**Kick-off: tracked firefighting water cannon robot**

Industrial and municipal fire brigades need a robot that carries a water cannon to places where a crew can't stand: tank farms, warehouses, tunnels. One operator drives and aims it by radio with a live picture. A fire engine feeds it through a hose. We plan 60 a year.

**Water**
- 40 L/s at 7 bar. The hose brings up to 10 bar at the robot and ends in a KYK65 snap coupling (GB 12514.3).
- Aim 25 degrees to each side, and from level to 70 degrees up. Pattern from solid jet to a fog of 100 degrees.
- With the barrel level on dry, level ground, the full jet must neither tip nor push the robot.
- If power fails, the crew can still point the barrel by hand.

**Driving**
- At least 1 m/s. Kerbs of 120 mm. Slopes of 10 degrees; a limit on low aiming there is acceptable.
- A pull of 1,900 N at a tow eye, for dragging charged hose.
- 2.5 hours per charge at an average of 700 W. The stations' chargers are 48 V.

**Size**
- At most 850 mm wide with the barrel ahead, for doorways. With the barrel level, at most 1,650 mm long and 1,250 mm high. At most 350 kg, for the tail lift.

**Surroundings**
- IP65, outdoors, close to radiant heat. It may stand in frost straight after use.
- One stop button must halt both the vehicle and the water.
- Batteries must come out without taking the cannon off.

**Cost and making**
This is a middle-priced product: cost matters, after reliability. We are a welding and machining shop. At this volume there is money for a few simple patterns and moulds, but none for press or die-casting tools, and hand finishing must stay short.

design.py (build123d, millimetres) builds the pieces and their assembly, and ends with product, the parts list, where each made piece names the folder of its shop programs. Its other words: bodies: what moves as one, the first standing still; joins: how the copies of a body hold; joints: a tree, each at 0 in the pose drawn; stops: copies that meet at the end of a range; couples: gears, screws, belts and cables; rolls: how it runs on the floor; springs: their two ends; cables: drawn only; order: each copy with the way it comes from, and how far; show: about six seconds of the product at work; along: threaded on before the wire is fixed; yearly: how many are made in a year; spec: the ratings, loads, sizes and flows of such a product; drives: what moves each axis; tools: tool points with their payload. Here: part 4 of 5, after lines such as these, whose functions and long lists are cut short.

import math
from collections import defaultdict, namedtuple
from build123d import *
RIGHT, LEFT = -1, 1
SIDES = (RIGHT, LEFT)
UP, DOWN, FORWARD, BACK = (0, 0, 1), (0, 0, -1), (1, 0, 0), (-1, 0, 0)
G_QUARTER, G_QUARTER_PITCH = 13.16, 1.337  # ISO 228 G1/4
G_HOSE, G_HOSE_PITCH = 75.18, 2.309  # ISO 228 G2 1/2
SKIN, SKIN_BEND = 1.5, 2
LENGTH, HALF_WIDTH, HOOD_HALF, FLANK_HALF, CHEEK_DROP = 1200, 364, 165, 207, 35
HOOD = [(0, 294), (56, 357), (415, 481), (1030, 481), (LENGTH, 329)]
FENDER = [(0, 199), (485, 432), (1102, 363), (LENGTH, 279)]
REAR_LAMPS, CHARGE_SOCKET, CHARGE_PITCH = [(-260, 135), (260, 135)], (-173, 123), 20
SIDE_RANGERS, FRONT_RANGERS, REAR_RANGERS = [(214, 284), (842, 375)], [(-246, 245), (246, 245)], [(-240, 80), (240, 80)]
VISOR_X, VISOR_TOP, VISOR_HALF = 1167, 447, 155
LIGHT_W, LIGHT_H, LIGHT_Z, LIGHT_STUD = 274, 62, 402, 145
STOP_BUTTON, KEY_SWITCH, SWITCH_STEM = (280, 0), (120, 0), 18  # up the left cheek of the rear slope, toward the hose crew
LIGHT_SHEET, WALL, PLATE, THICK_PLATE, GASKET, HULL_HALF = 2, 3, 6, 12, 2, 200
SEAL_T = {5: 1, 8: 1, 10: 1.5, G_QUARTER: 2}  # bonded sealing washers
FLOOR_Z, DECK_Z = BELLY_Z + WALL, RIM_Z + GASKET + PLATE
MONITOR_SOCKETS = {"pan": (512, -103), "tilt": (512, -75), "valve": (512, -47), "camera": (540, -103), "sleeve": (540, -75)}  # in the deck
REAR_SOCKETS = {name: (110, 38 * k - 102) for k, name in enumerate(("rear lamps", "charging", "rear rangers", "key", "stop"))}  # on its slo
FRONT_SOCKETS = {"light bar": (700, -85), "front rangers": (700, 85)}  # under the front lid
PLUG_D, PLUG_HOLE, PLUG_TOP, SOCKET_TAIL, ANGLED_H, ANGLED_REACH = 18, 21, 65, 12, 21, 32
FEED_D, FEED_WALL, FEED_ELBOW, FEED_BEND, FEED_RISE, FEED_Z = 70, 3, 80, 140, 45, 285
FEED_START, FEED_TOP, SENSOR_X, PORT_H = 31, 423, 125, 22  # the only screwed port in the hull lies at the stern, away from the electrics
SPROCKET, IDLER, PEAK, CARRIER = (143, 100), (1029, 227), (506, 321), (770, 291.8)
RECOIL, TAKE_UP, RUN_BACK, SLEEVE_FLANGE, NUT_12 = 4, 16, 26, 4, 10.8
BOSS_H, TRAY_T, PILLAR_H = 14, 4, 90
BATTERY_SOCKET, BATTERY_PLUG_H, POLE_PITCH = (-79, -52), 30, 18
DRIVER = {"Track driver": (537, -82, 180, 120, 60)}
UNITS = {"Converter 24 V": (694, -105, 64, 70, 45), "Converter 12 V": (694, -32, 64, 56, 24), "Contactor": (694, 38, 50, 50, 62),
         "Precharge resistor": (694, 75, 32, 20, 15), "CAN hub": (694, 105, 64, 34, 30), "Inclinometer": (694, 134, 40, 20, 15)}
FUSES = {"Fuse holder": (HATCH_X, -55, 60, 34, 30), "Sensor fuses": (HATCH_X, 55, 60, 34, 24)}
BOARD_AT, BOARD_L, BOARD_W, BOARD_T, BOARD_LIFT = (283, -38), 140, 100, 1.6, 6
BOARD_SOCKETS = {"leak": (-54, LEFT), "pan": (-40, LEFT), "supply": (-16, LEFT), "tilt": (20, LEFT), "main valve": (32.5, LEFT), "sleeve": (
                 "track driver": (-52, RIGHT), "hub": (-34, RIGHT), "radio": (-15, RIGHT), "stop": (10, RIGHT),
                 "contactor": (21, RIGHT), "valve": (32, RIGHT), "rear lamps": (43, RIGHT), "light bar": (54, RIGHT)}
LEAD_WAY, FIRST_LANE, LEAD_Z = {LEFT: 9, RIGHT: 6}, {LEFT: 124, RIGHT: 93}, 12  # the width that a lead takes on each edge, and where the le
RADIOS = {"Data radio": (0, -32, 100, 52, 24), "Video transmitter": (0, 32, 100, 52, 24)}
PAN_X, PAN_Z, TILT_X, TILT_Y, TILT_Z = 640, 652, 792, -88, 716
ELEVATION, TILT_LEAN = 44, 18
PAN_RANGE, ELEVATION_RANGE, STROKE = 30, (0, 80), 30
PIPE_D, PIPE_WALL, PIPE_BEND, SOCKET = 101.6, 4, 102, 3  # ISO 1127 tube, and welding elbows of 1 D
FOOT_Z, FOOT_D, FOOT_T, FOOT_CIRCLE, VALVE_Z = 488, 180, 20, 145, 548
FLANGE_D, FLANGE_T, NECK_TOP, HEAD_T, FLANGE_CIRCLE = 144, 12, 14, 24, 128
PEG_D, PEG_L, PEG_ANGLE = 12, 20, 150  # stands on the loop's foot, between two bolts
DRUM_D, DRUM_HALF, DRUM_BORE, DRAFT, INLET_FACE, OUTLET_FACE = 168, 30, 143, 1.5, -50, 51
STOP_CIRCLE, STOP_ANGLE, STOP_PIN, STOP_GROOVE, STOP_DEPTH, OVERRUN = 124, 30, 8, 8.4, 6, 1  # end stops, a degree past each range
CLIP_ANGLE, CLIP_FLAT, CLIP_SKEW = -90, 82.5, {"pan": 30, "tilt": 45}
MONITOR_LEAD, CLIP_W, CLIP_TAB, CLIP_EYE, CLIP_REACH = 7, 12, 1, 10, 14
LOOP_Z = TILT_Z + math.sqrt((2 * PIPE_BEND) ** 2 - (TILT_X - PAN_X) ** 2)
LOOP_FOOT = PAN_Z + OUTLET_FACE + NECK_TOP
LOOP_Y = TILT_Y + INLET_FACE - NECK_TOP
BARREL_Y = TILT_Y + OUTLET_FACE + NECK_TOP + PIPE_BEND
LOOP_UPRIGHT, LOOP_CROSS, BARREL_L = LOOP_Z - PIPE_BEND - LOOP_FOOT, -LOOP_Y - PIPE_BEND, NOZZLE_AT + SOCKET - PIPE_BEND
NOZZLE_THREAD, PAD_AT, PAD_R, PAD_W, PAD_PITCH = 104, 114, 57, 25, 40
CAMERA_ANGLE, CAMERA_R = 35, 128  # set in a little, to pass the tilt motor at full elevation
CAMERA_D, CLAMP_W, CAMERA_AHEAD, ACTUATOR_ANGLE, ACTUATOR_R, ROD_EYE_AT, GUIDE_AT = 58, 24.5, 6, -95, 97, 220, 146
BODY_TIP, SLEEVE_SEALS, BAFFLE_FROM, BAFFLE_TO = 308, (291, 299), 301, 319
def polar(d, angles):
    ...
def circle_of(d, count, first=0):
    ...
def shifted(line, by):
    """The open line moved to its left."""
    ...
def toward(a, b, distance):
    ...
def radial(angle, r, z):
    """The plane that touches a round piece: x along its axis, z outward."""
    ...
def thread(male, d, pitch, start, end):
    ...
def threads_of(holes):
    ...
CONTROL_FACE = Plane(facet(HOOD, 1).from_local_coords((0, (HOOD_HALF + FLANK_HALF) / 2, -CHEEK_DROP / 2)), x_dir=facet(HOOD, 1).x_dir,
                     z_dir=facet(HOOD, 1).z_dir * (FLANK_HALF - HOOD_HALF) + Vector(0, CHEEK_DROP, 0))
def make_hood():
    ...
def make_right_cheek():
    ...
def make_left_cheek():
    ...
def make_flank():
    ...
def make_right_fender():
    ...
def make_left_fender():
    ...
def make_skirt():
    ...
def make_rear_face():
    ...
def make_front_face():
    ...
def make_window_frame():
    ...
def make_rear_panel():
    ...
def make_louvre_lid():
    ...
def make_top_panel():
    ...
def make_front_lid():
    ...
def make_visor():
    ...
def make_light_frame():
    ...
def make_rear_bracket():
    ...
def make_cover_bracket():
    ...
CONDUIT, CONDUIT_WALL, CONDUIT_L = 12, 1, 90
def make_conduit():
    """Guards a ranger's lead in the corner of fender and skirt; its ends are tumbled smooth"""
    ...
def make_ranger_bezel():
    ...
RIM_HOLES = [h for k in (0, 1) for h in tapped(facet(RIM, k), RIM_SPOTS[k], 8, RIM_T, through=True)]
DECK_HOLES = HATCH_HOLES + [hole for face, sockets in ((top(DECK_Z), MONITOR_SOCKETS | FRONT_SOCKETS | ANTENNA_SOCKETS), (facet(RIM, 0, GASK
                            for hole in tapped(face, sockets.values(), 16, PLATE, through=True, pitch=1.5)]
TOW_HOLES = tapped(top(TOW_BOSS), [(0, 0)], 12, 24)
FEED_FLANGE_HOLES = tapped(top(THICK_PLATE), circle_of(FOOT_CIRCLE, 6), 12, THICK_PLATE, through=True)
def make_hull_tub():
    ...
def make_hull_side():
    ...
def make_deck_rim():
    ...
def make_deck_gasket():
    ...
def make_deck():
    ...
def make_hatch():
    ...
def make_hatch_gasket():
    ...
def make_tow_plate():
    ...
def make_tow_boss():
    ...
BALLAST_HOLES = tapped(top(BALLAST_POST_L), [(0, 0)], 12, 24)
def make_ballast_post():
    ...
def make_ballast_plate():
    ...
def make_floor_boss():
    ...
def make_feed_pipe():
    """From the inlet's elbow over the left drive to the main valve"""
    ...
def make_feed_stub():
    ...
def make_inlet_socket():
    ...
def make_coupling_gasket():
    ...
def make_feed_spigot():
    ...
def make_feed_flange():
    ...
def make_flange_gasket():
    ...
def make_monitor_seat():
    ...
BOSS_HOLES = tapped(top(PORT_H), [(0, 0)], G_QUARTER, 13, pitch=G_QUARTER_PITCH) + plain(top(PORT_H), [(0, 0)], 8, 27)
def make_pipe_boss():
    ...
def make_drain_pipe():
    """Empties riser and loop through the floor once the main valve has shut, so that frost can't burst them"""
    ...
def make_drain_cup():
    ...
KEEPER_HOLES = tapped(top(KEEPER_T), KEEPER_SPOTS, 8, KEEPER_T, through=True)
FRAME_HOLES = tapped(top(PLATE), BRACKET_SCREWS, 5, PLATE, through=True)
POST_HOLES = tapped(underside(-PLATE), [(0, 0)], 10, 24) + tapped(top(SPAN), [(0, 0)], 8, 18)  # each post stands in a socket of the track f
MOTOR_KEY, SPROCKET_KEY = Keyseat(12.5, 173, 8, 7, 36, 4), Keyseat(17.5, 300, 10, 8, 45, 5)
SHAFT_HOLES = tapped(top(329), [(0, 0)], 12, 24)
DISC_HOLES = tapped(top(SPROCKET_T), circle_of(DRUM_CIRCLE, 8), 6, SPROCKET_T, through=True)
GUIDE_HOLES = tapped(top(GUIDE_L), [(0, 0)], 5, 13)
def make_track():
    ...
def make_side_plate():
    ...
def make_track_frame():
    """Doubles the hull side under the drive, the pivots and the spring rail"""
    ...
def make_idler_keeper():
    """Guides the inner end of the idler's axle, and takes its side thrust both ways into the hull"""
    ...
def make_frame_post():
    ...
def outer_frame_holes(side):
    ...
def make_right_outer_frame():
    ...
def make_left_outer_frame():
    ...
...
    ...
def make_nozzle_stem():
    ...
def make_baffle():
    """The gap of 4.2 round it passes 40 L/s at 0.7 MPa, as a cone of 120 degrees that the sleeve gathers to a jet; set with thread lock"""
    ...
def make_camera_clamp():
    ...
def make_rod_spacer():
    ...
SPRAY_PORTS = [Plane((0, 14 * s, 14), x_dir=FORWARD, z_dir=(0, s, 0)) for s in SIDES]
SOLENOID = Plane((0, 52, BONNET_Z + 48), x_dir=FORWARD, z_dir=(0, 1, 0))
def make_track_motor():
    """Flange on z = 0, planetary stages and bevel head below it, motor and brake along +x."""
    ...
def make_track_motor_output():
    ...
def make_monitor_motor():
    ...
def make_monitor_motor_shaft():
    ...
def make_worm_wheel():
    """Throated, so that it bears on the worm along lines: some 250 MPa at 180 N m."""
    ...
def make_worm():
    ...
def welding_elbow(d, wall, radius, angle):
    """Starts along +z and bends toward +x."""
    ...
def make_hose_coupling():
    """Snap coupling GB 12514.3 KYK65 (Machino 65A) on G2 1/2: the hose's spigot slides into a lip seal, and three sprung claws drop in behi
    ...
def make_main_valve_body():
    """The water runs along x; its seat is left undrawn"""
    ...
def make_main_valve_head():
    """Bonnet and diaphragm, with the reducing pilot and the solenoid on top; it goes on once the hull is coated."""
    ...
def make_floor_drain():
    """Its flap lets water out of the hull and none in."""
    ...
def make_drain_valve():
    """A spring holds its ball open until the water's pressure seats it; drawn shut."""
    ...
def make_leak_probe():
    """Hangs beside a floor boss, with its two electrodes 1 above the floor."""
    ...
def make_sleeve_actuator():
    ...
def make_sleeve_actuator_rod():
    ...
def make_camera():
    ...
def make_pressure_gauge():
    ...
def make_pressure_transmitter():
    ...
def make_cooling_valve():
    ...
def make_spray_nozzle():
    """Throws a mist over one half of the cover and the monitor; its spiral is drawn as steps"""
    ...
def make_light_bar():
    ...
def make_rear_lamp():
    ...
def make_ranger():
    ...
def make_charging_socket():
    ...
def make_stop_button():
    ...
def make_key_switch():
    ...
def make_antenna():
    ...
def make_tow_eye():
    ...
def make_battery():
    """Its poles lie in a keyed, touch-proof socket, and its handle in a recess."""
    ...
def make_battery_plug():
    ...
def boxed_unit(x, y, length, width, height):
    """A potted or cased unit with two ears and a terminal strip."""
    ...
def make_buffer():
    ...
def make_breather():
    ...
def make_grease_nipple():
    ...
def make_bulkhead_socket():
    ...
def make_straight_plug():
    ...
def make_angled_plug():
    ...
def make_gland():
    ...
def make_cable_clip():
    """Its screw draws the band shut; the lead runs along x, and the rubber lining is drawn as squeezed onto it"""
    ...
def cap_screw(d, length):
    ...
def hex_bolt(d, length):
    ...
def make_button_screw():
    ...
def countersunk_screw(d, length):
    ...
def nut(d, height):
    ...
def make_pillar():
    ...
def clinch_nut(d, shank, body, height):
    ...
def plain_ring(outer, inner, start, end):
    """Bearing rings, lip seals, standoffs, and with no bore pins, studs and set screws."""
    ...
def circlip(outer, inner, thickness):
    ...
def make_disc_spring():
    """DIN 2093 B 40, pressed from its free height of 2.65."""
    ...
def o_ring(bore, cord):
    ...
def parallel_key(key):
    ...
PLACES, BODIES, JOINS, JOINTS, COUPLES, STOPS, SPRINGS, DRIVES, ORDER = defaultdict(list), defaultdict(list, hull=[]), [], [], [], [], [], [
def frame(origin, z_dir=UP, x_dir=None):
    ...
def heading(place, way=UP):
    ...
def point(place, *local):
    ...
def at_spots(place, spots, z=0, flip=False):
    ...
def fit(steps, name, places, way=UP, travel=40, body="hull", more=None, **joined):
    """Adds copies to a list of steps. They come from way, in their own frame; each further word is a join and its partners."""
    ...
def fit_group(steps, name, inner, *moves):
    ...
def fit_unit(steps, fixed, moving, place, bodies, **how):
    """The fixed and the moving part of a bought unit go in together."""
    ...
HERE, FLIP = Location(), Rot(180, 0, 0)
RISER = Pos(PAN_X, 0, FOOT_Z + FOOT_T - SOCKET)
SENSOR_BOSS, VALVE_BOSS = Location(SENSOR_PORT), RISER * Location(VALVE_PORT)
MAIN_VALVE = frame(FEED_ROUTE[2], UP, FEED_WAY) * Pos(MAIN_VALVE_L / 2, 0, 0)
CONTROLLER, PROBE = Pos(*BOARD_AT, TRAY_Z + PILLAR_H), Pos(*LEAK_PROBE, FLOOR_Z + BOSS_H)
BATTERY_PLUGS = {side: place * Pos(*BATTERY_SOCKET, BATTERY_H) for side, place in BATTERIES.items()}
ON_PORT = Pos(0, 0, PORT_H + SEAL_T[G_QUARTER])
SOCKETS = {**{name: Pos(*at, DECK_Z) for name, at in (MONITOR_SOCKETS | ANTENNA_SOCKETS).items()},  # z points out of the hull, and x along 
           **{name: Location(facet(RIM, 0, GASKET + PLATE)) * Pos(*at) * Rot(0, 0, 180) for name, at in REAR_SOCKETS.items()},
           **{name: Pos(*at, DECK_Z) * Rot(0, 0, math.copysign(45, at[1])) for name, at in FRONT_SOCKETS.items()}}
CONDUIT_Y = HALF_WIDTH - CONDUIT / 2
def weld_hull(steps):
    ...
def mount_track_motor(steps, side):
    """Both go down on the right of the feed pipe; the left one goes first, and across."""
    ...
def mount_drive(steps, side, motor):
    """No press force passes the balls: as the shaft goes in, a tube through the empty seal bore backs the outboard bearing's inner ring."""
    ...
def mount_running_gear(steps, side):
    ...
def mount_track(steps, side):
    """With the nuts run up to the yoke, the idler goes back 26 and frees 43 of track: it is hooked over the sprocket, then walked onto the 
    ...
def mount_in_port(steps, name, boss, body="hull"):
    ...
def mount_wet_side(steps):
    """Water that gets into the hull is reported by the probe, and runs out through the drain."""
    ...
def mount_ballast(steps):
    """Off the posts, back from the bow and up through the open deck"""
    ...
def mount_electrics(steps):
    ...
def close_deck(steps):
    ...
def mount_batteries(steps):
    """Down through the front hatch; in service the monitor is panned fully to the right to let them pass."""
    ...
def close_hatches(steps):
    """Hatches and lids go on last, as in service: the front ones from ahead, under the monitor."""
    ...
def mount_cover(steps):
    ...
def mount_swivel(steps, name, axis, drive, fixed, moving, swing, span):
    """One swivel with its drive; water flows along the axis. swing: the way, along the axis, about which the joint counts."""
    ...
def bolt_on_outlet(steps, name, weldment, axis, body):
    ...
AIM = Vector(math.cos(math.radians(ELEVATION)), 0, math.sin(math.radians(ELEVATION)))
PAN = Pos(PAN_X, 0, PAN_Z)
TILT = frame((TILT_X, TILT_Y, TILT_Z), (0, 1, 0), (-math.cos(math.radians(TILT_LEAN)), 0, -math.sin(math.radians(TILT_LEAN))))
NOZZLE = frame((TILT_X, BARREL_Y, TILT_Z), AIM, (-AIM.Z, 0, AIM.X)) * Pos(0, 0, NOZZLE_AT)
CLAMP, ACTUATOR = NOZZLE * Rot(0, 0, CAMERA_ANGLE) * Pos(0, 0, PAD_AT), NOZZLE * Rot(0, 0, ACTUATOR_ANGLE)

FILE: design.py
def mount_monitor(steps):
    foot, riser, loop, barrel = Pos(PAN_X, 0, FOOT_Z), [], [], []
    fit(steps, "O-ring 88x3", Pos(PAN_X, 0, FEED_TOP - SOCKET + 75), snap=["Feed spigot-1"])
    fit(steps, "Foot stud with thread lock", at_spots(foot, circle_of(FOOT_CIRCLE, 6), FOOT_T + 13), travel=100)
    fit(steps, "Monitor seat", Pos(PAN_X, 0, DECK_Z), travel=80)
    base = fit(riser, "Foot flange", foot)
    tube = fit(riser, "Riser", RISER, weld=base)
    fit(riser, "Pipe boss", VALVE_BOSS, weld=tube)
    fit(riser, "Riser flange", PAN * Pos(0, 0, INLET_FACE) * FLIP * Rot(0, 0, 30), DOWN, weld=tube)
    fit_group(steps, "riser", riser, (0, 0, 50))
    for x, y in circle_of(FOOT_CIRCLE, 6):
        fit(steps, "Nut M12 with thread lock", foot * Pos(x, y, FOOT_T), more={"path": [[0, 0, 15], [x, y, 0]]})
    mount_swivel(steps, "pan", PAN, PAN, "hull", "loop", UP, [-PAN_RANGE, PAN_RANGE])
    start = fit(loop, "Pipe flange", PAN * Pos(0, 0, OUTLET_FACE), body="loop")
    fit(loop, "Flange peg", at_spots(PAN, polar(FLANGE_CIRCLE, [PEG_ANGLE]), OUTLET_FACE + FLANGE_T), body="loop", weld=start)
    tube = fit(loop, "Loop upright", Pos(PAN_X, 0, LOOP_FOOT), body="loop", weld=start)
    elbow = fit(loop, "Loop elbow", frame((PAN_X, 0, LOOP_Z - PIPE_BEND), UP, (0, -1, 0)), body="loop", weld=tube)
    tube = fit(loop, "Loop crosspiece", frame((PAN_X, -PIPE_BEND, LOOP_Z), (0, -1, 0)), body="loop", weld=elbow)
    bend = fit(loop, "Return bend", frame((PAN_X, LOOP_Y, LOOP_Z), (0, -1, 0), (TILT_X - PAN_X, 0, TILT_Z - LOOP_Z)), body="loop", weld=tube)
    fit(loop, "Pipe flange", TILT * Pos(0, 0, INLET_FACE) * FLIP * Rot(0, 0, 30), DOWN, body="loop", weld=bend)
    bolt_on_outlet(steps, "loop", loop, PAN, "loop")
    mount_swivel(steps, "tilt", TILT, TILT * FLIP, "loop", "barrel", DOWN, [limit - ELEVATION for limit in ELEVATION_RANGE])
    start = fit(barrel, "Pipe flange", TILT * Pos(0, 0, OUTLET_FACE), body="barrel")
    elbow = fit(barrel, "Loop elbow", frame((TILT_X, BARREL_Y - PIPE_BEND, TILT_Z), (0, 1, 0), AIM), body="barrel", weld=start)
    breech = NOZZLE * Pos(0, 0, SOCKET - BARREL_L)
    tube = fit(barrel, "Barrel", breech, body="barrel", weld=elbow)
    fit(barrel, "Barrel collar", NOZZLE, body="barrel", weld=tube)
    port = breech * Location(GAUGE_PORT)
    fit(barrel, "Pipe boss", port, body="barrel", weld=tube)
    bolt_on_outlet(steps, "barrel", barrel, TILT, "barrel")
    mount_in_port(steps, "Pressure gauge", port, "barrel")
    mount_in_port(steps, "Cooling valve", VALVE_BOSS)
    for outlet in (VALVE_BOSS * ON_PORT * Location(face) for face in SPRAY_PORTS):
        fit(steps, "Sealing washer quarter inch", outlet, travel=12)
        fit(steps, "Spray nozzle", outlet * Pos(0, 0, SEAL_T[G_QUARTER]), travel=12)


def mount_nozzle(steps):
    head, core = [], []
    body = fit(head, "Nozzle body", NOZZLE, body="barrel")
    fit(core, "Nozzle stem", NOZZLE, body="barrel")
    fit(core, "Vane ring", NOZZLE, DOWN, body="barrel", press=body)
    fit(core, "Nut M12 with thread lock", NOZZLE * Pos(0, 0, VANE_FROM) * FLIP, body="barrel")
    fit_group(head, "nozzle core", core, AIM * -266)
    for z in SLEEVE_SEALS:
        fit(head, "O-ring 98x3", NOZZLE * Pos(0, 0, z + 2), body="barrel", snap=body)
    fit(head, "Pattern sleeve", NOZZLE, travel=190, body="sleeve")
    fit(head, "Guide screw with thread lock", NOZZLE * Location(radial(0, 70.5, GUIDE_AT)), body="sleeve")
    fit(head, "Baffle", NOZZLE, travel=55, body="barrel")
    fit(steps, "Lock ring", NOZZLE, travel=75, body="barrel")
    fit(steps, "O-ring 94x3", NOZZLE * Pos(0, 0, 96), body="barrel", snap=["Barrel collar-1"])
    fit_group(steps, "nozzle", head, AIM * 60)
    eye = NOZZLE * Location(radial(ACTUATOR_ANGLE, ROD_SEAT_R, ROD_EYE_AT))
    fit(steps, "Rod spacer", eye, body="sleeve")
    actuator = fit_unit(steps, "Sleeve actuator", "Sleeve actuator rod", ACTUATOR, ("barrel", "sleeve"), way=FORWARD)
    fit(steps, "Screw M8x40 with thread lock", eye * Pos(0, 0, ACTUATOR_R + 7 - ROD_SEAT_R), travel=45, body="sleeve")
    fit(steps, "Camera clamp", CLAMP, FORWARD, body="barrel")
    fit(steps, "Screw M6x40 with thread lock", CLAMP * Location(radial(0, CLAMP_SEAT, 0)), travel=120, body="barrel")
    fit(steps, "Screw M6x16 with thread lock", at_spots(ACTUATOR * Location(radial(0, PAD_R + 6, PAD_AT)), PAD_SPOTS), travel=70, body="barrel")
    fit(steps, "Camera", CLAMP * Pos(CAMERA_R, 0, CAMERA_AHEAD), travel=60, body="barrel")
    fit(steps, "Set screw M5x6 with thread lock", CLAMP * Pos(CAMERA_R, -CAMERA_D / 2 - 6, 0) * Rot(90, 0, 0), travel=10, body="barrel")
    JOINTS.append({"name": "pattern", "type": "slide", "on": "barrel", "moves": "sleeve", "at": point(NOZZLE, 0, 0, GUIDE_AT), "axis": list(AIM), "range": [0, STROKE]})
    # To gather the cone to a jet takes 750 N at 7 bar, 1,050 with the friction of seals and guide, and 1,500 at 10 bar.
    DRIVES.append({"joint": "pattern", "by": list(actuator), "rated": 1500, "peak": 1900, "speed": 5, "brake": True})


def clip_leads(steps):
    """Each clip is closed on its lead at a mark; a spacer ring lifts it off the cast housing. The two on the tilt swivel share a screw, with their eyes apart."""
    for name, axis, body, count in (("pan", PAN, "hull", 1), ("tilt", TILT, "loop", 2)):
        seat = axis * Location(CLIP_SEAT) * Rot(0, 0, CLIP_SKEW[name])
        fit(steps, "Spacer ring M5", seat, body=body)
        for k in range(count):
            fit(steps, "Cable clip", seat * Pos(0, 0, GASKET + k * CLIP_TAB) * Rot(0, 0, 180 * k), body=body)
        fit(steps, "Screw M5x12 with thread lock", seat * Pos(0, 0, GASKET + count * CLIP_TAB), body=body)


weld_hull(ORDER)
for each_side in SIDES:
    mount_running_gear(ORDER, each_side)
TRACK_MOTORS = {each_side: mount_track_motor(ORDER, each_side) for each_side in (LEFT, RIGHT)}
for each_side in SIDES:
    mount_drive(ORDER, each_side, TRACK_MOTORS[each_side])
    mount_track(ORDER, each_side)
mount_wet_side(ORDER)
mount_ballast(ORDER)
mount_electrics(ORDER)
close_deck(ORDER)
mount_cover(ORDER)
mount_batteries(ORDER)
mount_monitor(ORDER)
mount_nozzle(ORDER)
clip_leads(ORDER)
close_hatches(ORDER)


# ---------------------------------------------------------------- cables
def station(body, at, way):
    return [body, [round(v, 2) for v in Vector(at)], [round(v, 4) for v in Vector(way).normalized()]]


def station_on(body, place, at, way):
    return station(body, point(place, *at), heading(place, way))


def cable(d, *corners, free=(), finish="black rubber"):
    """Laid in the hull through its corners, with bends of 3.2 diameters; then it hangs free through further stations."""
    legs = [Vector(b) - Vector(a) for a, b in zip(corners, corners[1:])]
    through = [station("hull", corners[0], legs[0])]
    for corner, a, b in zip(corners[1:], legs, legs[1:]):
        setback = 3.2 * d * math.tan(math.radians(a.get_angle(b) / 2))
        through += [station("hull", Vector(corner) + leg.normalized() * (way * setback), leg) for leg, way in ((a, -1), (b, 1))]
    return {"d": d, "finish": finish, "through": [*through, station("hull", corners[-1], legs[-1]), *free]}


def terminal(name, along, level):
    """From a unit's terminal strip up to a level."""
    x, y, z = point(PLACES[name][0], along, 0, (DRIVER | UNITS | FUSES | RADIOS)[name][-1] + 10)
    return [(x, y, z), (x, y, level)]


def pole(side, outer, level):
    """From one pole of a battery's plug up to a level."""
    x, y, z = point(BATTERY_PLUGS[side], 0, POLE_PITCH * (outer - 0.5), BATTERY_PLUG_H)
    return [(x, y, z), (x, y, level)]


def board_lead(name, x=None, z=None):
    """From a socket of the controller out through the comb to a lane of its own, and in that lane to x, z or both."""
    along, side = BOARD_SOCKETS[name]
    lane = FIRST_LANE[side] + LEAD_WAY[side] * sum(edge == side and place > along for place, edge in BOARD_SOCKETS.values())
    start, corner = [point(CONTROLLER, along, side * y, LEAD_Z) for y in (BOARD_W / 2, lane)]
    return [start, corner, (x or corner[0], corner[1], z or corner[2])]


def under_pipe(start, x, lane):
    """From a radio under the feed pipe to a lane on the left."""
    _, y, z = start[-1]
    return [*start, (x, y, z), (x, y, 220), (x, lane, 220)]


def link(d, one, other, **more):
    return cable(d, *one, *other[::-1], **more)


def to_socket(d, name, *corners, lead_in=45):
    """Inside the hull, to the back of a bulkhead socket."""
    return cable(d, *corners, *[point(SOCKETS[name], 0, 0, -depth) for depth in (lead_in, SOCKET_TAIL)])


def from_plug(d, name, lead_out, *corners):
    """Under the cover, from an angled plug."""
    return cable(d, *[point(SOCKETS[name], ANGLED_REACH + run, 0, ANGLED_H) for run in (0, lead_out)], *corners)


def over_deck(d, name, start, level, *free):
    """From that level up to a socket of the deck, and on from its plug."""
    return [to_socket(d, name, *start, lead_in=DECK_Z - level), cable(d, *[point(SOCKETS[name], 0, 0, PLUG_TOP + run) for run in (0, 2)], free=free)]


def into_motor(body, gland):
    return [station_on(body, gland, (0, 0, z), DOWN) for z in (28, -22)]


def through_clip(body, clip, way=FORWARD):
    return [station_on(body, clip, (end * way[0] * CLIP_W / 2, CLIP_REACH, CLIP_EYE / 2), way) for end in SIDES]


def monitor_cables():
    """Highly flexible leads, held only at their ends and in their clips; between two holds each has a free service loop for one joint.
    Tilt motor: pan loop from clip to gland. Camera and actuator: pan loop from deck plug to clip, tilt loop from clip to nozzle."""
    pan_gland, tilt_gland = PLACES["Gland"]
    tilt_clip, camera_clip, sleeve_clip = PLACES["Cable clip"]
    camera, valve_x = CLAMP * Pos(CAMERA_R, 0, CAMERA_AHEAD), MONITOR_SOCKETS["valve"][0]
    return [
        *over_deck(MONITOR_LEAD, "pan", board_lead("pan", 470), 173, station("hull", (520, -140, 543), (0.3, -1, 0.1)), station("hull", (547, -190, 544), (0.2, -1, 0)), *into_motor("hull", pan_gland)),
        *over_deck(MONITOR_LEAD, "tilt", board_lead("tilt", 455), 205, station("hull", (562, -72, 572), (1, -0.1, 0.25)), station("hull", (640, -94, 635), UP), *through_clip("hull", tilt_clip),
                   station("hull", (609, -70, 722), (0, 0.7, 0.8)), station("loop", (594, -100, 813), (0, -1, 0.1)), station("loop", (645, -158, 788), (1, -0.05, -0.05)),
                   station("loop", (704, -106, 895), (0, -0.1, 1)), *into_motor("loop", tilt_gland)),
        *over_deck(MONITOR_LEAD, "camera", [*terminal("Video transmitter", -24, 280), (500, -128, 280)], 310, station("hull", (520, -138, 562), (-0.15, -1, 0.25)),
                   *through_clip("loop", camera_clip), station("loop", (860, 0, 625), (1, 1, -0.4)),
                   station_on("barrel", NOZZLE, (55, 70, -15), (1, 0.15, 0.05)), station_on("barrel", camera, (0, 0, -50), UP)),
        *over_deck(MONITOR_LEAD, "sleeve", board_lead("sleeve", 440), 235, station("hull", (525, -112, 565), (0, -1, 0.3)), *through_clip("loop", sleeve_clip, BACK),
                   station_on("barrel", NOZZLE, (-40, -115, -80), (0.7, 0.4, 0.5)), station_on("barrel", ACTUATOR, (ACTUATOR_R, 20, 44), UP)),
        *over_deck(5, "valve", board_lead("valve", 465, 240), 262, station("hull", (valve_x, -15, VALVE_Z), (0, 1, 0))),
        *[to_socket(4, name, *terminal("CAN hub", along, 240), (585, y, 240), (526, y, 360)) for name, along, y in (("tilt", -17, -85), ("pan", -10, -93))]]  # the encoders


def power_cables():
    """Batteries, fuses, contactor, driver, motors and converters"""
    red, motor_top = "red rubber", SPROCKET[1] + 37
    return [
        link(10, pole(LEFT, False, 300), pole(RIGHT, False, 300), finish=red),
        link(10, pole(RIGHT, True, 312), terminal("Fuse holder", 13, 312), finish=red),
        link(10, terminal("Fuse holder", -17, 312), terminal("Contactor", 11, 312), finish=red),
        link(10, terminal("Contactor", -11, 182), terminal("Track driver", 76, 182), finish=red),
        link(10, [*pole(LEFT, True, 300), (706, 62, 300), (706, 62, 218), (630, 50, 218)], terminal("Track driver", 56, 218)),
        *[link(12, terminal("Track driver", along, level), [(SPROCKET[0] + 265, side * 71, height) for height in (motor_top, level)])
          for side, along, level in ((RIGHT, -50, 208), (LEFT, -72, 184))],
        link(4, terminal("Fuse holder", -8, 325), terminal("Converter 24 V", 21, 325), finish=red),
        link(4, [*terminal("Track driver", 46, 160), (600, -115, 160)], terminal("Converter 24 V", -20, 160)),
        link(6, terminal("Converter 24 V", 8, 150), terminal("Converter 12 V", 8, 150)),
        link(3, [*terminal("Converter 24 V", 15, 170), (732, 20, 170)], terminal("Precharge resistor", 5, 170), finish=red),
        link(3, terminal("Precharge resistor", -5, 196), terminal("Track driver", 66, 196), finish=red),
        link(8, terminal("Converter 24 V", -8, 205), board_lead("supply", 560, 205)),
        link(4, terminal("Converter 12 V", 21, 286), terminal("Sensor fuses", -16, 286), finish=red),
        link(5, terminal("Sensor fuses", 0, 318), terminal("CAN hub", 20, 318)),
        link(5, [*terminal("Sensor fuses", 16, 328), (725, 160, 328), (725, 160, 220)], under_pipe(terminal("Video transmitter", 36, 258), 396, 160))]


def to_bow(d, name, start, *outside):
    """To a socket under the front lid, and from its plug past the hatch and down over the bow."""
    lane = math.copysign(128, FRONT_SOCKETS[name][1])
    return [to_socket(d, name, *start), from_plug(d, name, 29, (HOOD[3][0] - 15, lane, DECK_Z + ANGLED_H), *outside)]


def to_slope(d, name, *start):
    """Aft along the right wall, clear of the hatch, and across to a socket of the deck's slope."""
    depth = 36 + 12 * list(REAR_SOCKETS).index(name)
    x, _, z = point(SOCKETS[name], 0, 0, -depth)
    return to_socket(d, name, *start, (x, start[-1][1], z), lead_in=depth)


def to_stern(d, name, start, *outside):
    """To a socket of the slope, and from its plug down behind the rear panel."""
    return [to_slope(d, name, *start), from_plug(d, name, 90, (21, REAR_SOCKETS[name][1], 215), *outside)]


def to_cheek(d, name, spot, lead_out):
    """From a plug on the slope, round the others, into the inboard side of a switch."""
    way_in, end = [CONTROL_FACE.from_local_coords((spot[0], -reach, SKIN - SWITCH_STEM + 4)) for reach in (32, 11)]
    x, _, z = point(SOCKETS[name], ANGLED_REACH + lead_out, 0, ANGLED_H)
    return from_plug(d, name, lead_out, (x, 115 + lead_out, z), way_in, end)


def ranger_cables():
    """Two chains of four, one round the rear and one round the front, in conduits where they pass the tracks"""
    (x0, z0), (x1, z1) = SIDE_RANGERS
    (rear_y, rear_z), (front_y, front_z) = REAR_RANGERS[1], FRONT_RANGERS[1]
    lane = shifted([(0, rear_z), *FENDER], -CONDUIT / 2)
    chains = [*to_stern(4, "rear rangers", [*terminal("CAN hub", -4, 232), (610, -180, 232)], (28, -85, 160), (28, -110, 92), (16, 6 - rear_y, rear_z)),
              *to_bow(4, "front rangers", terminal("CAN hub", 6, 360), (LENGTH - 20, 150, front_z + 30), (LENGTH - 13, front_y - 6, front_z)),
              cable(4, (12.5, 6 - rear_y, rear_z), (12.5, rear_y - 6, rear_z)), cable(4, (LENGTH - 9, 6 - front_y, front_z), (LENGTH - 9, front_y - 6, front_z))]
    for s in SIDES:
        rear = [(x, s * CONDUIT_Y, z) for x, z in (toward(lane[1], lane[2], 206), lane[1], lane[0])]
        front = [(x, s * CONDUIT_Y, z) for x, z in (toward(lane[2], lane[3], 392), lane[3], toward(lane[3], lane[4], 114))]
        chains += [cable(4, (x0 - 5, s * (HALF_WIDTH - 10), z0 + 3), *rear, (12.5, s * (rear_y + 80), rear_z - 3), (12.5, s * (rear_y + 6), rear_z)),
                   cable(4, (x1 + 6, s * (HALF_WIDTH - 10), z1), *front, (LENGTH - 9, s * (front_y + 6), front_z))]
    return chains


def signal_cables():
    """Buses, coils, sensors, lamps, charging lead, stop button, key switch and antennas"""
    (lamp_y, lamp_z), sensor, probe = REAR_LAMPS[1], point(SENSOR_BOSS * ON_PORT, 0, 0, 56), point(PROBE, 23, 0, 16)
    solenoid = MAIN_VALVE * Location(SOLENOID)
    return [
        link(5, board_lead("track driver", 560), terminal("Track driver", 14, 173)),
        cable(4, *board_lead("track driver", sensor[0], sensor[2]), sensor),
        link(5, board_lead("radio", z=275), terminal("Data radio", -15, 275)),
        link(5, [*board_lead("hub", 640, 150), (640, 105, 150)], terminal("CAN hub", -22, 150)),
        link(4, [*terminal("Track driver", 4, 160), (600, 134, 160)], terminal("Inclinometer", 0, 160)),
        link(5, board_lead("contactor", 630, 192), terminal("Contactor", 1, 192)),
        link(3, terminal("Contactor", -4, 226), terminal("Track driver", 36, 226)),
        cable(5, *board_lead("main valve", 400, 205), *[point(solenoid, 0, down, out) for down, out in ((185, 48), (0, 48), (0, 0))]),
        cable(4, *board_lead("leak", 430), (*probe[:2], 173), probe),
        *to_bow(5, "light bar", [*board_lead("light bar", 600, 215), (690, -85, 365)], (VISOR_X - 76, -110, LIGHT_Z), (VISOR_X - 30, -110, LIGHT_Z)),
        *to_stern(5, "rear lamps", board_lead("rear lamps", z=250), (21, -140, 180), (13, 8 - lamp_y, lamp_z)),
        cable(5, (13, 8 - lamp_y, lamp_z), (14, -90, 150), (14, 40, 195), (14, 150, 195), (13, lamp_y - 8, lamp_z)),
        *to_stern(7, "charging", [*terminal("Fuse holder", 3, 345), (700, -180, 345)], (21, -110, 135), (15, CHARGE_SOCKET[0] + 8, CHARGE_SOCKET[1])),
        to_slope(4, "stop", *board_lead("stop", z=230)), to_slope(4, "stop", *terminal("Track driver", 24, 200), (550, -180, 200)), to_cheek(5, "stop", STOP_BUTTON, 17),
        to_slope(3, "key", *terminal("Fuse holder", -3.5, 334), (700, -172, 334)), to_slope(3, "key", *terminal("Converter 24 V", 1, 220), (660, -172, 220)),
        to_cheek(4, "key", KEY_SWITCH, 25),
        to_socket(3, "data antenna", *under_pipe(terminal("Data radio", 36, 258), 412, 146), lead_in=DECK_Z - 220),
        to_socket(3, "video antenna", *under_pipe(terminal("Video transmitter", 20, 265), 404, 153), (716, 153, 220), (716, 153, DECK_Z - 22), lead_in=22)]


CABLES = [*monitor_cables(), *power_cables(), *signal_cables(), *ranger_cables()]


def copies(name, piece):
    return [place * piece for place in PLACES[name]]


if __name__ == "__main__":
    assembly = Compound(children=[
        *copies("Hull tub", make_hull_tub()),  # Hull tub
        *copies("Hull side", make_hull_side()),  # Hull side
        *copies("Track frame", make_track_frame()),  # Track frame
        *copies("Spring rail", make_spring_rail()),  # Spring rail
        *copies("Spring guide", make_spring_guide()),  # Spring guide
        *copies("Rebound pin", make_rebound_pin()),  # Rebound pin
        *copies("Deck rim", make_deck_rim()),  # Deck rim
        *copies("Deck", make_deck()),  # Deck
        *copies("Hatch", make_hatch()),  # Hatch
        *copies("Tow plate", make_tow_plate()),  # Tow plate
        *copies("Tow boss", make_tow_boss()),  # Tow boss
        *copies("Floor boss", make_floor_boss()),  # Floor boss
        *copies("Battery kerb", make_battery_kerb()),  # Battery kerb
        *copies("Ballast post", make_ballast_post()),  # Ballast post
        *copies("Ballast plate", make_ballast_plate()),  # Ballast plate
        *copies("Side plate", make_side_plate()),  # Side plate
        *copies("Window frame", make_window_frame()),  # Window frame
        *copies("Cover bracket", make_cover_bracket()),  # Cover bracket
        *copies("Rear bracket", make_rear_bracket()),  # Rear bracket
        *copies("Hood", make_hood()),  # Hood
        *copies("Right cheek", make_right_cheek()),  # Right cheek
        *copies("Left cheek", make_left_cheek()),  # Left cheek
        *copies("Flank", make_flank()),  # Flank
        *copies("Right fender", make_right_fender()),  # Right fender
        *copies("Left fender", make_left_fender()),  # Left fender
        *copies("Skirt", make_skirt()),  # Skirt
        *copies("Conduit", make_conduit()),  # Conduit
        *copies("Rear face", make_rear_face()),  # Rear face
        *copies("Front face", make_front_face()),  # Front face
        *copies("Rear panel", make_rear_panel()),  # Rear panel
        *copies("Top panel", make_top_panel()),  # Top panel
        *copies("Louvre lid", make_louvre_lid()),  # Louvre lid
        *copies("Front lid", make_front_lid()),  # Front lid
        *copies("Visor", make_visor()),  # Visor
        *copies("Light frame", make_light_frame()),  # Light frame
        *copies("Swing arm", make_swing_arm()),  # Swing arm
        *copies("Front arm", make_front_arm()),  # Front arm

        *copies("Pivot boss", make_pivot_boss()),  # Pivot boss
        *copies("Wheel axle", make_wheel_axle()),  # Wheel axle
        *copies("Spring seat", make_spring_seat()),  # Spring seat
        *copies("Sprocket hub", make_sprocket_hub()),  # Sprocket hub
        *copies("Yoke bridge", make_yoke_bridge()),  # Yoke bridge
        *copies("Right outer frame", make_right_outer_frame()),  # Right outer frame
        *copies("Left outer frame", make_left_outer_frame()),  # Left outer frame
        *copies("Idler yoke", make_idler_yoke()),  # Idler yoke
        *copies("Sprocket", make_sprocket()),  # Sprocket
        *copies("Pivot pin", make_pivot_pin()),  # Pivot pin
        *copies("Friction washer", make_friction_washer()),  # Friction washer
        *copies("Roller axle", make_roller_axle()),  # Roller axle
        *copies("Idler axle", make_idler_axle()),  # Idler axle
        *copies("Idler keeper", make_idler_keeper()),  # Idler keeper
        *copies("Tension post", make_tension_post()),  # Tension post
        *copies("Frame post", make_frame_post()),  # Frame post
        *copies("Stop sleeve", make_stop_sleeve()),  # Stop sleeve
        *copies("Bearing housing", make_bearing_housing()),  # Bearing housing
        *copies("Bearing spacer", make_bearing_spacer()),  # Bearing spacer
        *copies("Drive shaft", make_drive_shaft()),  # Drive shaft
        *copies("Worm shaft", make_worm_shaft()),  # Worm shaft
        *copies("End washer", make_end_washer()),  # End washer
        *copies("Idler spacer", make_idler_spacer()),  # Idler spacer
        *copies("Control tray", make_control_tray()),  # Control tray
        *copies("Driver tray", make_driver_tray()),  # Driver tray
        *copies("Power tray", make_power_tray()),  # Power tray
        *copies("Fuse tray", make_fuse_tray()),  # Fuse tray
        *copies("Controller cover", make_controller_cover()),  # Controller cover
        *copies("Shaft coupling", make_shaft_coupling()),  # Shaft coupling
        *copies("Suspension spring", make_suspension_spring()),  # Suspension spring
        *copies("Tension spring", make_tension_spring()),  # Tension spring
        *copies("Pivot bush", make_pivot_bush()),  # Pivot bush
        *copies("Road wheel", make_road_wheel()),  # Road wheel
        *copies("Idler", make_idler()),  # Idler
        *copies("Sprocket drum", make_sprocket_drum()),  # Sprocket drum
        *copies("Cap plug", make_cap_plug()),  # Cap plug
        *copies("Vane ring", make_vane_ring()),  # Vane ring
        *copies("Lock ring", make_lock_ring()),  # Lock ring
        *copies("Top roller", make_top_roller()),  # Top roller
        *copies("Monitor seat", make_monitor_seat()),  # Monitor seat
        *copies("Motor cap", make_motor_cap()),  # Motor cap
        *copies("Camera clamp", make_camera_clamp()),  # Camera clamp
        *copies("Rod spacer", make_rod_spacer()),  # Rod spacer
        *copies("Pattern sleeve", make_pattern_sleeve()),  # Pattern sleeve
        *copies("Baffle", make_baffle()),  # Baffle
        *copies("Nozzle body", make_nozzle_body()),  # Nozzle body
        *copies("Inlet lid", make_inlet_lid()),  # Inlet lid
        *copies("Outlet lid", make_outlet_lid()),  # Outlet lid
        *copies("Case base", make_case_base()),  # Case base
        *copies("Gear case", make_gear_case()),  # Gear case
        *copies("Motor plate", make_motor_plate()),  # Motor plate
        *copies("Motor can", make_motor_can()),  # Motor can
        *copies("Worm housing", make_worm_housing()),  # Worm housing
        *copies("Riser", make_riser()),  # Riser
        *copies("Loop upright", make_loop_upright()),  # Loop upright
        *copies("Loop crosspiece", make_loop_crosspiece()),  # Loop crosspiece
        *copies("Barrel", make_barrel()),  # Barrel
        *copies("Pipe boss", make_pipe_boss()),  # Pipe boss
        *copies("Feed pipe", make_feed_pipe()),  # Feed pipe
        *copies("Feed stub", make_feed_stub()),  # Feed stub
        *copies("Feed spigot", make_feed_spigot()),  # Feed spigot
        *copies("Feed flange", make_feed_flange()),  # Feed flange
        *copies("Drain pipe", make_drain_pipe()),  # Drain pipe
        *copies("Drain cup", make_drain_cup()),  # Drain cup
        *copies("Inlet socket", make_inlet_socket()),  # Inlet socket
        *copies("Foot flange", make_foot_flange()),  # Foot flange
        *copies("Riser flange", make_riser_flange()),  # Riser flange
        *copies("Pipe flange", make_pipe_flange()),  # Pipe flange
        *copies("Flange peg", make_flange_peg()),  # Flange peg
        *copies("Spindle", make_spindle()),  # Spindle
        *copies("Thrust ring", make_thrust_ring()),  # Thrust ring
        *copies("Seal sleeve", make_seal_sleeve()),  # Seal sleeve
        *copies("Handwheel hub", make_handwheel_hub()),  # Handwheel hub
        *copies("Handwheel spoke", make_handwheel_spoke()),  # Handwheel spoke
        *copies("Half rim", make_half_rim()),  # Half rim
        *copies("Barrel collar", make_barrel_collar()),  # Barrel collar
        *copies("Nozzle stem", make_nozzle_stem()),  # Nozzle stem
        *copies("Deck gasket", make_deck_gasket()),  # Deck gasket
        *copies("Hatch gasket", make_hatch_gasket()),  # Hatch gasket
        *copies("Flange gasket", make_flange_gasket()),  # Flange gasket
        *copies("Right cable comb", make_right_cable_comb()),  # Right cable comb
        *copies("Left cable comb", make_left_cable_comb()),  # Left cable comb
        *copies("Coupling gasket", make_coupling_gasket()),  # Coupling gasket
        *copies("Can gasket", make_can_gasket()),  # Can gasket
        *copies("Ranger bezel", make_ranger_bezel()),  # Ranger bezel
        *copies("Tyre", make_tyre()),  # Tyre
        *copies("Controller board", make_controller_board()),  # Controller board
        *copies("Track", make_track()),  # Track
        *copies("Track motor", make_track_motor()),  # Track motor
        *copies("Track motor output", make_track_motor_output()),  # Track motor output
        *copies("Monitor motor", make_monitor_motor()),  # Monitor motor
        *copies("Monitor motor shaft", make_monitor_motor_shaft()),  # Monitor motor shaft
        *copies("Worm", make_worm()),  # Worm
        *copies("Worm wheel", make_worm_wheel()),  # Worm wheel
        *copies("Loop elbow", welding_elbow(PIPE_D, PIPE_WALL, PIPE_BEND, 90)),  # Loop elbow
        *copies("Return bend", welding_elbow(PIPE_D, PIPE_WALL, PIPE_BEND, 180)),  # Return bend
        *copies("Inlet elbow", welding_elbow(FEED_D, FEED_WALL, FEED_ELBOW, FEED_RISE)),  # Inlet elbow
        *copies("Feed elbow", welding_elbow(FEED_D, FEED_WALL, FEED_ELBOW, 90)),  # Feed elbow
        *copies("Main valve body", make_main_valve_body()),  # Main valve body
        *copies("Main valve head", make_main_valve_head()),  # Main valve head
        *copies("Floor drain", make_floor_drain()),  # Floor drain
        *copies("Drain valve", make_drain_valve()),  # Drain valve
        *copies("Leak probe", make_leak_probe()),  # Leak probe
        *copies("Hose coupling", make_hose_coupling()),  # Hose coupling
        *copies("Sleeve actuator", make_sleeve_actuator()),  # Sleeve actuator
        *copies("Sleeve actuator rod", make_sleeve_actuator_rod()),  # Sleeve actuator rod
        *copies("Battery", make_battery()),  # Battery
        *copies("Battery plug", make_battery_plug()),  # Battery plug
        *copies("Track driver", boxed_unit(*DRIVER["Track driver"])),  # Track driver
        *copies("Converter 24 V", boxed_unit(*UNITS["Converter 24 V"])),  # Converter 24 V
        *copies("Converter 12 V", boxed_unit(*UNITS["Converter 12 V"])),  # Converter 12 V
        *copies("Contactor", boxed_unit(*UNITS["Contactor"])),  # Contactor
        *copies("Precharge resistor", boxed_unit(*UNITS["Precharge resistor"])),  # Precharge resistor
        *copies("Fuse holder", boxed_unit(*FUSES["Fuse holder"])),  # Fuse holder
        *copies("Sensor fuses", boxed_unit(*FUSES["Sensor fuses"])),  # Sensor fuses
        *copies("CAN hub", boxed_unit(*UNITS["CAN hub"])),  # CAN hub
        *copies("Inclinometer", boxed_unit(*UNITS["Inclinometer"])),  # Inclinometer
        *copies("Data radio", boxed_unit(*RADIOS["Data radio"])),  # Data radio
        *copies("Video transmitter", boxed_unit(*RADIOS["Video transmitter"])),  # Video transmitter
        *copies("Camera", make_camera()),  # Camera
        *copies("Pressure gauge", make_pressure_gauge()),  # Pressure gauge
        *copies("Pressure transmitter", make_pressure_transmitter()),  # Pressure transmitter
        *copies("Cooling valve", make_cooling_valve()),  # Cooling valve
        *copies("Spray nozzle", make_spray_nozzle()),  # Spray nozzle
        *copies("Light bar", make_light_bar()),  # Light bar
        *copies("Rear lamp", make_rear_lamp()),  # Rear lamp
        *copies("Ranger", make_ranger()),  # Ranger
        *copies("Charging socket", make_charging_socket()),  # Charging socket
        *copies("Stop button", make_stop_button()),  # Stop button
        *copies("Key switch", make_key_switch()),  # Key switch
        *copies("Antenna", make_antenna()),  # Antenna
        *copies("Tow eye", make_tow_eye()),  # Tow eye
        *copies("Buffer", make_buffer()),  # Buffer
        *copies("Bulkhead socket", make_bulkhead_socket()),  # Bulkhead socket
        *copies("Straight plug", make_straight_plug()),  # Straight plug
        *copies("Angled plug", make_angled_plug()),  # Angled plug
        *copies("Gland", make_gland()),  # Gland
        *copies("Cable clip", make_cable_clip()),  # Cable clip
        *copies("Bearing 6204 outer", plain_ring(47, 28.8, 0, 14)),  # Bearing 6204 outer
        *copies("Bearing 6204 inner", plain_ring(28.6, 20, 0, 14)),  # Bearing 6204 inner
        *copies("Bearing 6207 outer", plain_ring(72, 47.2, 0, 17)),  # Bearing 6207 outer
        *copies("Bearing 6207 inner", plain_ring(47, 35, 0, 17)),  # Bearing 6207 inner
        *copies("Bearing 61818 outer", plain_ring(115, 97.2, 0, 13)),  # Bearing 61818 outer
        *copies("Bearing 61818 inner", plain_ring(97, 90, 0, 13)),  # Bearing 61818 inner
        *copies("Drive seal", plain_ring(62, 45, 0, 8)),  # Drive seal
        *copies("Worm seal", plain_ring(30, 20, 0, 7)),  # Worm seal
        *copies("Housing O-ring", o_ring(86, 2.5)),  # Housing O-ring
        *copies("O-ring 82x3", o_ring(82, 3)),  # O-ring 82x3
        *copies("O-ring 88x3", o_ring(88, 3)),  # O-ring 88x3
        *copies("O-ring 90x3", o_ring(90, 3)),  # O-ring 90x3
        *copies("O-ring 94x3", o_ring(94, 3)),  # O-ring 94x3
        *copies("O-ring 97x3", o_ring(97, 3)),  # O-ring 97x3
        *copies("O-ring 98x3", o_ring(98, 3)),  # O-ring 98x3
        *copies("Wheel circlip", circlip(26, 19, 1.2)),  # Wheel circlip
        *copies("Spindle circlip", circlip(102, 86.5, 3)),  # Spindle circlip
        *copies("Housing circlip", circlip(75, 63, 2.5)),  # Housing circlip
        *copies("Motor key", parallel_key(MOTOR_KEY)),  # Motor key
        *copies("Sprocket key", parallel_key(SPROCKET_KEY)),  # Sprocket key
        *copies("Wheel key", parallel_key(WHEEL_KEY)),  # Wheel key
        *copies("Coupling key", parallel_key(WORM_KEY)),  # Coupling key
        *copies("Cross pin", plain_ring(4, 2.4, 0, 26)),  # Cross pin
        *copies("Stop pin", plain_ring(STOP_PIN, 0, 0, 16)),  # Stop pin
        *copies("Disc spring", make_disc_spring()),  # Disc spring
        *copies("Screw M3x8 with thread lock", cap_screw(3, 8)),  # Screw M3x8 with thread lock
        *copies("Screw M4x6 with thread lock", cap_screw(4, 6)),  # Screw M4x6 with thread lock
        *copies("Screw M5x10 with thread lock", cap_screw(5, 10)),  # Screw M5x10 with thread lock
        *copies("Screw M5x12 with thread lock", cap_screw(5, 12)),  # Screw M5x12 with thread lock
        *copies("Screw M5x16 with thread lock", cap_screw(5, 16)),  # Screw M5x16 with thread lock
        *copies("Screw M5x20 with thread lock", cap_screw(5, 20)),  # Screw M5x20 with thread lock
        *copies("Screw M5x120 with thread lock", cap_screw(5, 120)),  # Screw M5x120 with thread lock
        *copies("Screw M6x12 with thread lock", cap_screw(6, 12)),  # Screw M6x12 with thread lock
        *copies("Screw M6x16 with thread lock", cap_screw(6, 16)),  # Screw M6x16 with thread lock
        *copies("Screw M6x30 with thread lock", cap_screw(6, 30)),  # Screw M6x30 with thread lock
        *copies("Screw M6x40 with thread lock", cap_screw(6, 40)),  # Screw M6x40 with thread lock
        *copies("Screw M6x90 with thread lock", cap_screw(6, 90)),  # Screw M6x90 with thread lock
        *copies("Screw M8x16 with thread lock", cap_screw(8, 16)),  # Screw M8x16 with thread lock
        *copies("Screw M8x30 with thread lock", cap_screw(8, 30)),  # Screw M8x30 with thread lock
        *copies("Screw M8x40 with thread lock", cap_screw(8, 40)),  # Screw M8x40 with thread lock
        *copies("Bolt M8x20 with thread lock", hex_bolt(8, 20)),  # Bolt M8x20 with thread lock
        *copies("Bolt M8x25 with thread lock", hex_bolt(8, 25)),  # Bolt M8x25 with thread lock
        *copies("Bolt M8x35 with thread lock", hex_bolt(8, 35)),  # Bolt M8x35 with thread lock
        *copies("Bolt M10x25 with thread lock", hex_bolt(10, 25)),  # Bolt M10x25 with thread lock
        *copies("Bolt M12x25 with thread lock", hex_bolt(12, 25)),  # Bolt M12x25 with thread lock
        *copies("Tension bolt", hex_bolt(12, 160)),  # Tension bolt
        *copies("Button screw with thread lock", make_button_screw()),  # Button screw with thread lock
        *copies("Lid screw with thread lock", countersunk_screw(3, 6)),  # Lid screw with thread lock
        *copies("Countersunk screw with thread lock", countersunk_screw(8, 20)),  # Countersunk screw with thread lock
        *copies("Set screw M5x6 with thread lock", plain_ring(5, 0, -6, 0)),  # Set screw M5x6 with thread lock
        *copies("Guide screw with thread lock", plain_ring(6, 0, -10, 0)),  # Guide screw with thread lock
        *copies("Foot stud with thread lock", plain_ring(12, 0, -95, 0)),  # Foot stud with thread lock
        *copies("Tie rod", plain_ring(5, 0, -160, 0)),  # Tie rod
        *copies("Clinch stud", plain_ring(4, 0, 0, 12)),  # Clinch stud
        *copies("Board standoff", plain_ring(4.2, 3, 0, 10)),  # Board standoff
        *copies("Pillar with thread lock", make_pillar()),  # Pillar with thread lock
        *copies("Tension nut", nut(12, NUT_12)),  # Tension nut
        *copies("Clinch nut M3", clinch_nut(3, 4.2, 6.3, 1.5)),  # Clinch nut M3
        *copies("Clinch nut M4", clinch_nut(4, 5.4, 7.9, 2)),  # Clinch nut M4
        *copies("Sealing washer M5", plain_ring(9, 5.7, 0, SEAL_T[5])),  # Sealing washer M5
        *copies("Sealing washer M8", plain_ring(14, 8.7, 0, SEAL_T[8])),  # Sealing washer M8
        *copies("Sealing washer M10", plain_ring(16, 10.7, 0, SEAL_T[10])),  # Sealing washer M10
        *copies("Sealing washer quarter inch", plain_ring(20.6, 13.7, 0, SEAL_T[G_QUARTER])),  # Sealing washer quarter inch
        *copies("Spacer ring M5", plain_ring(10, 5.3, 0, GASKET)),  # Spacer ring M5
        *copies("Spacer ring M8", plain_ring(14, 8.4, 0, GASKET)),  # Spacer ring M8
        *copies("Spacer ring M12", plain_ring(24, 13, 0, GASKET)),  # Spacer ring M12
        *copies("O-ring 34.5x2", o_ring(34.5, 2)),  # O-ring 34.5x2
        *copies("Breather", make_breather()),  # Breather
        *copies("Grease nipple", make_grease_nipple()),  # Grease nipple
        *copies("Nut M3 with thread lock", nut(3, 2.4)),  # Nut M3 with thread lock
        *copies("Nut M4 with thread lock", nut(4, 3.2)),  # Nut M4 with thread lock
        *copies("Nut M5 with thread lock", nut(5, 4.7)),  # Nut M5 with thread lock
        *copies("Nut M12 with thread lock", nut(12, NUT_12)),  # Nut M12 with thread lock
        *copies("Locknut M12", nut(12, 4)),  # Locknut M12
        *copies("Locknut M16", nut(16, 4)),  # Locknut M16
        *copies("Locknut M22", nut(22, 4)),  # Locknut M22
    ])

STEEL, STRONG, SHEET, SHAFT = "mild steel S235", "structural steel S355", "steel DC01", "steel C45"
STAINLESS, ALUMINIUM = "stainless steel 304", "aluminium 6061-T6"
RED, BLACK, ANODISED, RUBBER = "#e62a20 paint", "#262626 paint", "#1e1e1e anodised", "black rubber"
ZINC, BRIGHT, POLISHED = "zinc steel", "aluminium", "stainless steel"
TRACK_MOTOR = "brushless gear motor 48 V 1200 W 3500 rpm, right-angle planetary gearbox 30:1, 90 N m at its hollow shaft of 25, encoder, spring brake"
MONITOR_MOTOR = "DC gear motor 24 V 80 W 3000 rpm, planetary gearbox 51:1, multi-turn absolute encoder, with suppression"
SLEEVE_ACTUATOR = "linear actuator 24 V 1.5 A 1500 N 5 mm/s, stroke 30, self-locking lead screw, end switches and potentiometer, IP66"
MAIN_VALVE_HEAD = "diaphragm head DN65 with pressure-reducing pilot set to 7 bar and solenoid valve 24 V 8 W, shut without current, closing in 3 s, IP67"


def made(folder, material, finish, threads=()):
    return {"folder": folder, "material": material, "finish": finish, "threads": list(threads)}


def unit(name, material, finish, grams, threads=(), **more):
    return {"bought": name, "material": material, "finish": finish, "grams": grams, "threads": list(threads), **more}


def standard(name):
    return {"bought": name}


def stainless(name):
    return {"bought": name, "material": STAINLESS, "finish": POLISHED}


product = {
    "name": "Tracked firefighting water cannon robot",
    "yearly": 60,
    "pieces": {
        "Hull tub": made("hull_tub", STEEL, RED),
        "Hull side": made("hull_side", STEEL, RED),
        "Track frame": made("track_frame", STEEL, RED, threads_of(FRAME_HOLES)),
        "Spring rail": made("spring_rail", STEEL, RED),
        "Spring guide": made("spring_guide", STEEL, RED, threads_of(GUIDE_HOLES)),
        "Rebound pin": made("rebound_pin", STEEL, RED),
        "Deck rim": made("deck_rim", STEEL, RED, threads_of(RIM_HOLES)),
        "Deck": made("deck", STEEL, RED, threads_of(DECK_HOLES)),
        "Hatch": made("hatch", STEEL, RED),
        "Tow plate": made("tow_plate", STEEL, RED),
        "Tow boss": made("tow_boss", STEEL, RED, threads_of(TOW_HOLES)),
        "Floor boss": made("floor_boss", STEEL, RED, [thread(False, 6, 1, 0, BOSS_H)]),
        "Battery kerb": made("battery_kerb", STEEL, RED),
        "Ballast post": made("ballast_post", STEEL, RED, threads_of(BALLAST_HOLES)),
        "Ballast plate": made("ballast_plate", STEEL, RED),
        "Side plate": made("side_plate", STEEL, RED),
        "Window frame": made("window_frame", STEEL, RED),
        "Cover bracket": made("cover_bracket", STRONG, RED),
        "Rear bracket": made("rear_bracket", STRONG, RED),
        "Hood": made("hood", SHEET, RED),
        "Right cheek": made("right_cheek", SHEET, RED),
        "Left cheek": made("left_cheek", SHEET, RED),
        "Flank": made("flank", SHEET, RED),
        "Right fender": made("right_fender", SHEET, RED),
        "Left fender": made("left_fender", SHEET, RED),
        "Skirt": made("skirt", SHEET, RED),
        "Conduit": made("conduit", STEEL, RED),
        "Rear face": made("rear_face", SHEET, RED),
        "Front face": made("front_face", SHEET, RED),
        "Rear panel": made("rear_panel", SHEET, BLACK),
        "Top panel": made("top_panel", SHEET, BLACK),
        "Louvre lid": made("louvre_lid", SHEET, BLACK),
        "Front lid": made("front_lid", SHEET, BLACK),
        "Visor": made("visor", SHEET, BLACK),
        "Light frame": made("light_frame", SHEET, BLACK),
        "Swing arm": made("swing_arm", STRONG, BLACK),
        "Front arm": made("front_arm", STRONG, BLACK),
        "Pivot boss": made("pivot_boss", STRONG, BLACK),
        "Wheel axle": made("wheel_axle", STRONG, BLACK),
        "Spring seat": made("spring_seat", STRONG, BLACK),
        "Sprocket hub": made("sprocket_hub", STRONG, BLACK),
        "Yoke bridge": made("yoke_bridge", STRONG, BLACK, threads_of(BRIDGE_HOLES)),
        "Right outer frame": made("right_outer_frame", STEEL, BLACK, threads_of(outer_frame_holes(RIGHT))),
        "Left outer frame": made("left_outer_frame", STEEL, BLACK, threads_of(outer_frame_holes(LEFT))),
        "Idler yoke": made("idler_yoke", STEEL, BLACK),
        "Sprocket": made("sprocket", "wear steel 450 HB", BLACK, threads_of(DISC_HOLES)),
        "Pivot pin": made("pivot_pin", STAINLESS, POLISHED, threads_of(POST_HOLES)),
        "Friction washer": made("friction_washer", STAINLESS, POLISHED),
        "Roller axle": made("roller_axle", SHAFT, ZINC, threads_of(POST_HOLES)),
        "Idler axle": made("idler_axle", SHAFT, ZINC),
        "Idler keeper": made("idler_keeper", STRONG, ZINC, threads_of(KEEPER_HOLES)),
        "Tension post": made("tension_post", SHAFT, ZINC, threads_of(POST_HOLES)),
        "Frame post": made("frame_post", SHAFT, ZINC, threads_of(POST_HOLES)),
        "Stop sleeve": made("stop_sleeve", SHAFT, ZINC),
        "Bearing housing": made("bearing_housing", SHAFT, ZINC),
        "Bearing spacer": made("bearing_spacer", STEEL, ZINC),
        "Drive shaft": made("drive_shaft", "alloy steel 42CrMo4", ZINC, threads_of(SHAFT_HOLES)),
        "Worm shaft": made("worm_shaft", "alloy steel 42CrMo4", ZINC),
        "End washer": made("end_washer", STEEL, ZINC),
        "Idler spacer": made("idler_spacer", STEEL, BLACK),
        "Control tray": made("control_tray", ALUMINIUM, BRIGHT, threads_of(CONTROL_TRAY_HOLES)),
        "Driver tray": made("driver_tray", ALUMINIUM, BRIGHT, threads_of(DRIVER_TRAY_HOLES)),
        "Power tray": made("power_tray", ALUMINIUM, BRIGHT, threads_of(POWER_TRAY_HOLES)),
        "Fuse tray": made("fuse_tray", ALUMINIUM, BRIGHT, threads_of(FUSE_TRAY_HOLES)),
        "Controller cover": made("controller_cover", STEEL, ZINC),
        "Shaft coupling": made("shaft_coupling", STEEL, ZINC, threads_of(COUPLING_HOLES)),
        "Suspension spring": made("suspension_spring", "spring steel", BLACK),
        "Tension spring": made("tension_spring", "spring steel", BLACK),
        "Pivot bush": made("pivot_bush", "phosphor bronze", "bronze"),
        "Road wheel": made("road_wheel", ALUMINIUM, BRIGHT),
        "Idler": made("idler", ALUMINIUM, BRIGHT),
        "Sprocket drum": made("sprocket_drum", ALUMINIUM, BRIGHT),
        "Cap plug": made("cap_plug", ALUMINIUM, BRIGHT),
        "Vane ring": made("vane_ring", ALUMINIUM, BRIGHT),
        "Lock ring": made("lock_ring", ALUMINIUM, BRIGHT, [thread(False, NOZZLE_THREAD, 2, 33, 60)]),
        "Top roller": made("top_roller", ALUMINIUM, ANODISED),
        "Monitor seat": made("monitor_seat", ALUMINIUM, ANODISED),
        "Motor cap": made("motor_cap", ALUMINIUM, ANODISED),
        "Camera clamp": made("camera_clamp", ALUMINIUM, ANODISED, threads_of(CLAMP_HOLES)),
        "Rod spacer": made("rod_spacer", ALUMINIUM, ANODISED),
        "Pattern sleeve": made("pattern_sleeve", ALUMINIUM, ANODISED, threads_of(SLEEVE_HOLES)),
        "Baffle": made("baffle", ALUMINIUM, ANODISED, [thread(False, 12, 1.75, BAFFLE_FROM, BAFFLE_TO)]),
        "Nozzle body": made("nozzle_body", ALUMINIUM, ANODISED, [thread(False, NOZZLE_THREAD, 2, 60, 85), *threads_of(BODY_HOLES)]),
        "Inlet lid": made("inlet_lid", ALUMINIUM, RED, threads_of(INLET_LID_HOLES)),
        "Outlet lid": made("outlet_lid", ALUMINIUM, RED, threads_of(CLIP_HOLE)),
        "Case base": made("case_base", ALUMINIUM, RED),
        "Gear case": made("gear_case", ALUMINIUM, RED),
        "Motor plate": made("motor_plate", ALUMINIUM, RED, threads_of(MOTOR_PLATE_HOLES)),
        "Motor can": made("motor_can", ALUMINIUM, RED, threads_of(CAN_HOLES)),
        "Worm housing": made("worm_housing", "aluminium A356", RED, threads_of(DRUM_TOP_HOLES + DRUM_LOW_HOLES + PAD_HOLES + GREASE_HOLE)),
        "Riser": made("riser", STAINLESS, RED),
        "Loop upright": made("loop_upright", STAINLESS, RED),
        "Loop crosspiece": made("loop_crosspiece", STAINLESS, RED),
        "Barrel": made("barrel", STAINLESS, RED),
        "Pipe boss": made("pipe_boss", STAINLESS, RED, threads_of(BOSS_HOLES)),
        "Feed pipe": made("feed_pipe", STAINLESS, POLISHED),
        "Feed stub": made("feed_stub", STAINLESS, POLISHED),
        "Feed spigot": made("feed_spigot", STAINLESS, POLISHED),
        "Feed flange": made("feed_flange", STAINLESS, POLISHED, threads_of(FEED_FLANGE_HOLES)),
        "Inlet socket": made("inlet_socket", STAINLESS, POLISHED, [thread(False, G_HOSE, G_HOSE_PITCH, 22, 7)]),
        "Foot flange": made("foot_flange", STAINLESS, POLISHED),
        "Riser flange": made("riser_flange", STAINLESS, POLISHED),
        "Pipe flange": made("pipe_flange", STAINLESS, POLISHED),
        "Flange peg": made("flange_peg", STAINLESS, POLISHED),
        "Spindle": made("spindle", STAINLESS, POLISHED, threads_of(SPINDLE_HOLES)),
        "Thrust ring": made("thrust_ring", STAINLESS, POLISHED),
        "Seal sleeve": made("seal_sleeve", STAINLESS, POLISHED),
        "Handwheel hub": made("handwheel_hub", STAINLESS, POLISHED),
        "Handwheel spoke": made("handwheel_spoke", STAINLESS, POLISHED),
        "Half rim": made("half_rim", STAINLESS, POLISHED),
        "Barrel collar": made("barrel_collar", STAINLESS, POLISHED, [thread(True, NOZZLE_THREAD, 2, 35, 84)]),
        "Nozzle stem": made("nozzle_stem", STAINLESS, POLISHED, [thread(True, 12, 1.75, 95, 112), thread(True, 12, 1.75, BAFFLE_FROM + 3, BAFFLE_TO)]),
        "Deck gasket": made("deck_gasket", "foam", RUBBER),
        "Hatch gasket": made("hatch_gasket", "foam", RUBBER),
        "Flange gasket": made("flange_gasket", "foam", RUBBER),
        "Right cable comb": made("right_cable_comb", "foam", RUBBER),
        "Left cable comb": made("left_cable_comb", "foam", RUBBER),
        "Coupling gasket": made("coupling_gasket", "rubber EPDM", RUBBER),
        "Can gasket": made("can_gasket", "rubber EPDM", RUBBER),
        "Ranger bezel": made("ranger_bezel", "rubber EPDM", RUBBER),
        "Tyre": made("tyre", "rubber CR", RUBBER),
        "Controller board": made("controller_board", "FR4", "green plastic"),
        "Drain pipe": made("drain_pipe", STAINLESS, POLISHED),
        "Drain cup": made("drain_cup", STAINLESS, POLISHED, threads_of(BOSS_HOLES)),
        "Track": unit("flame-retardant rubber track 150 x 40 x 60 links, steel cords", "rubber CR", RUBBER, 8500),
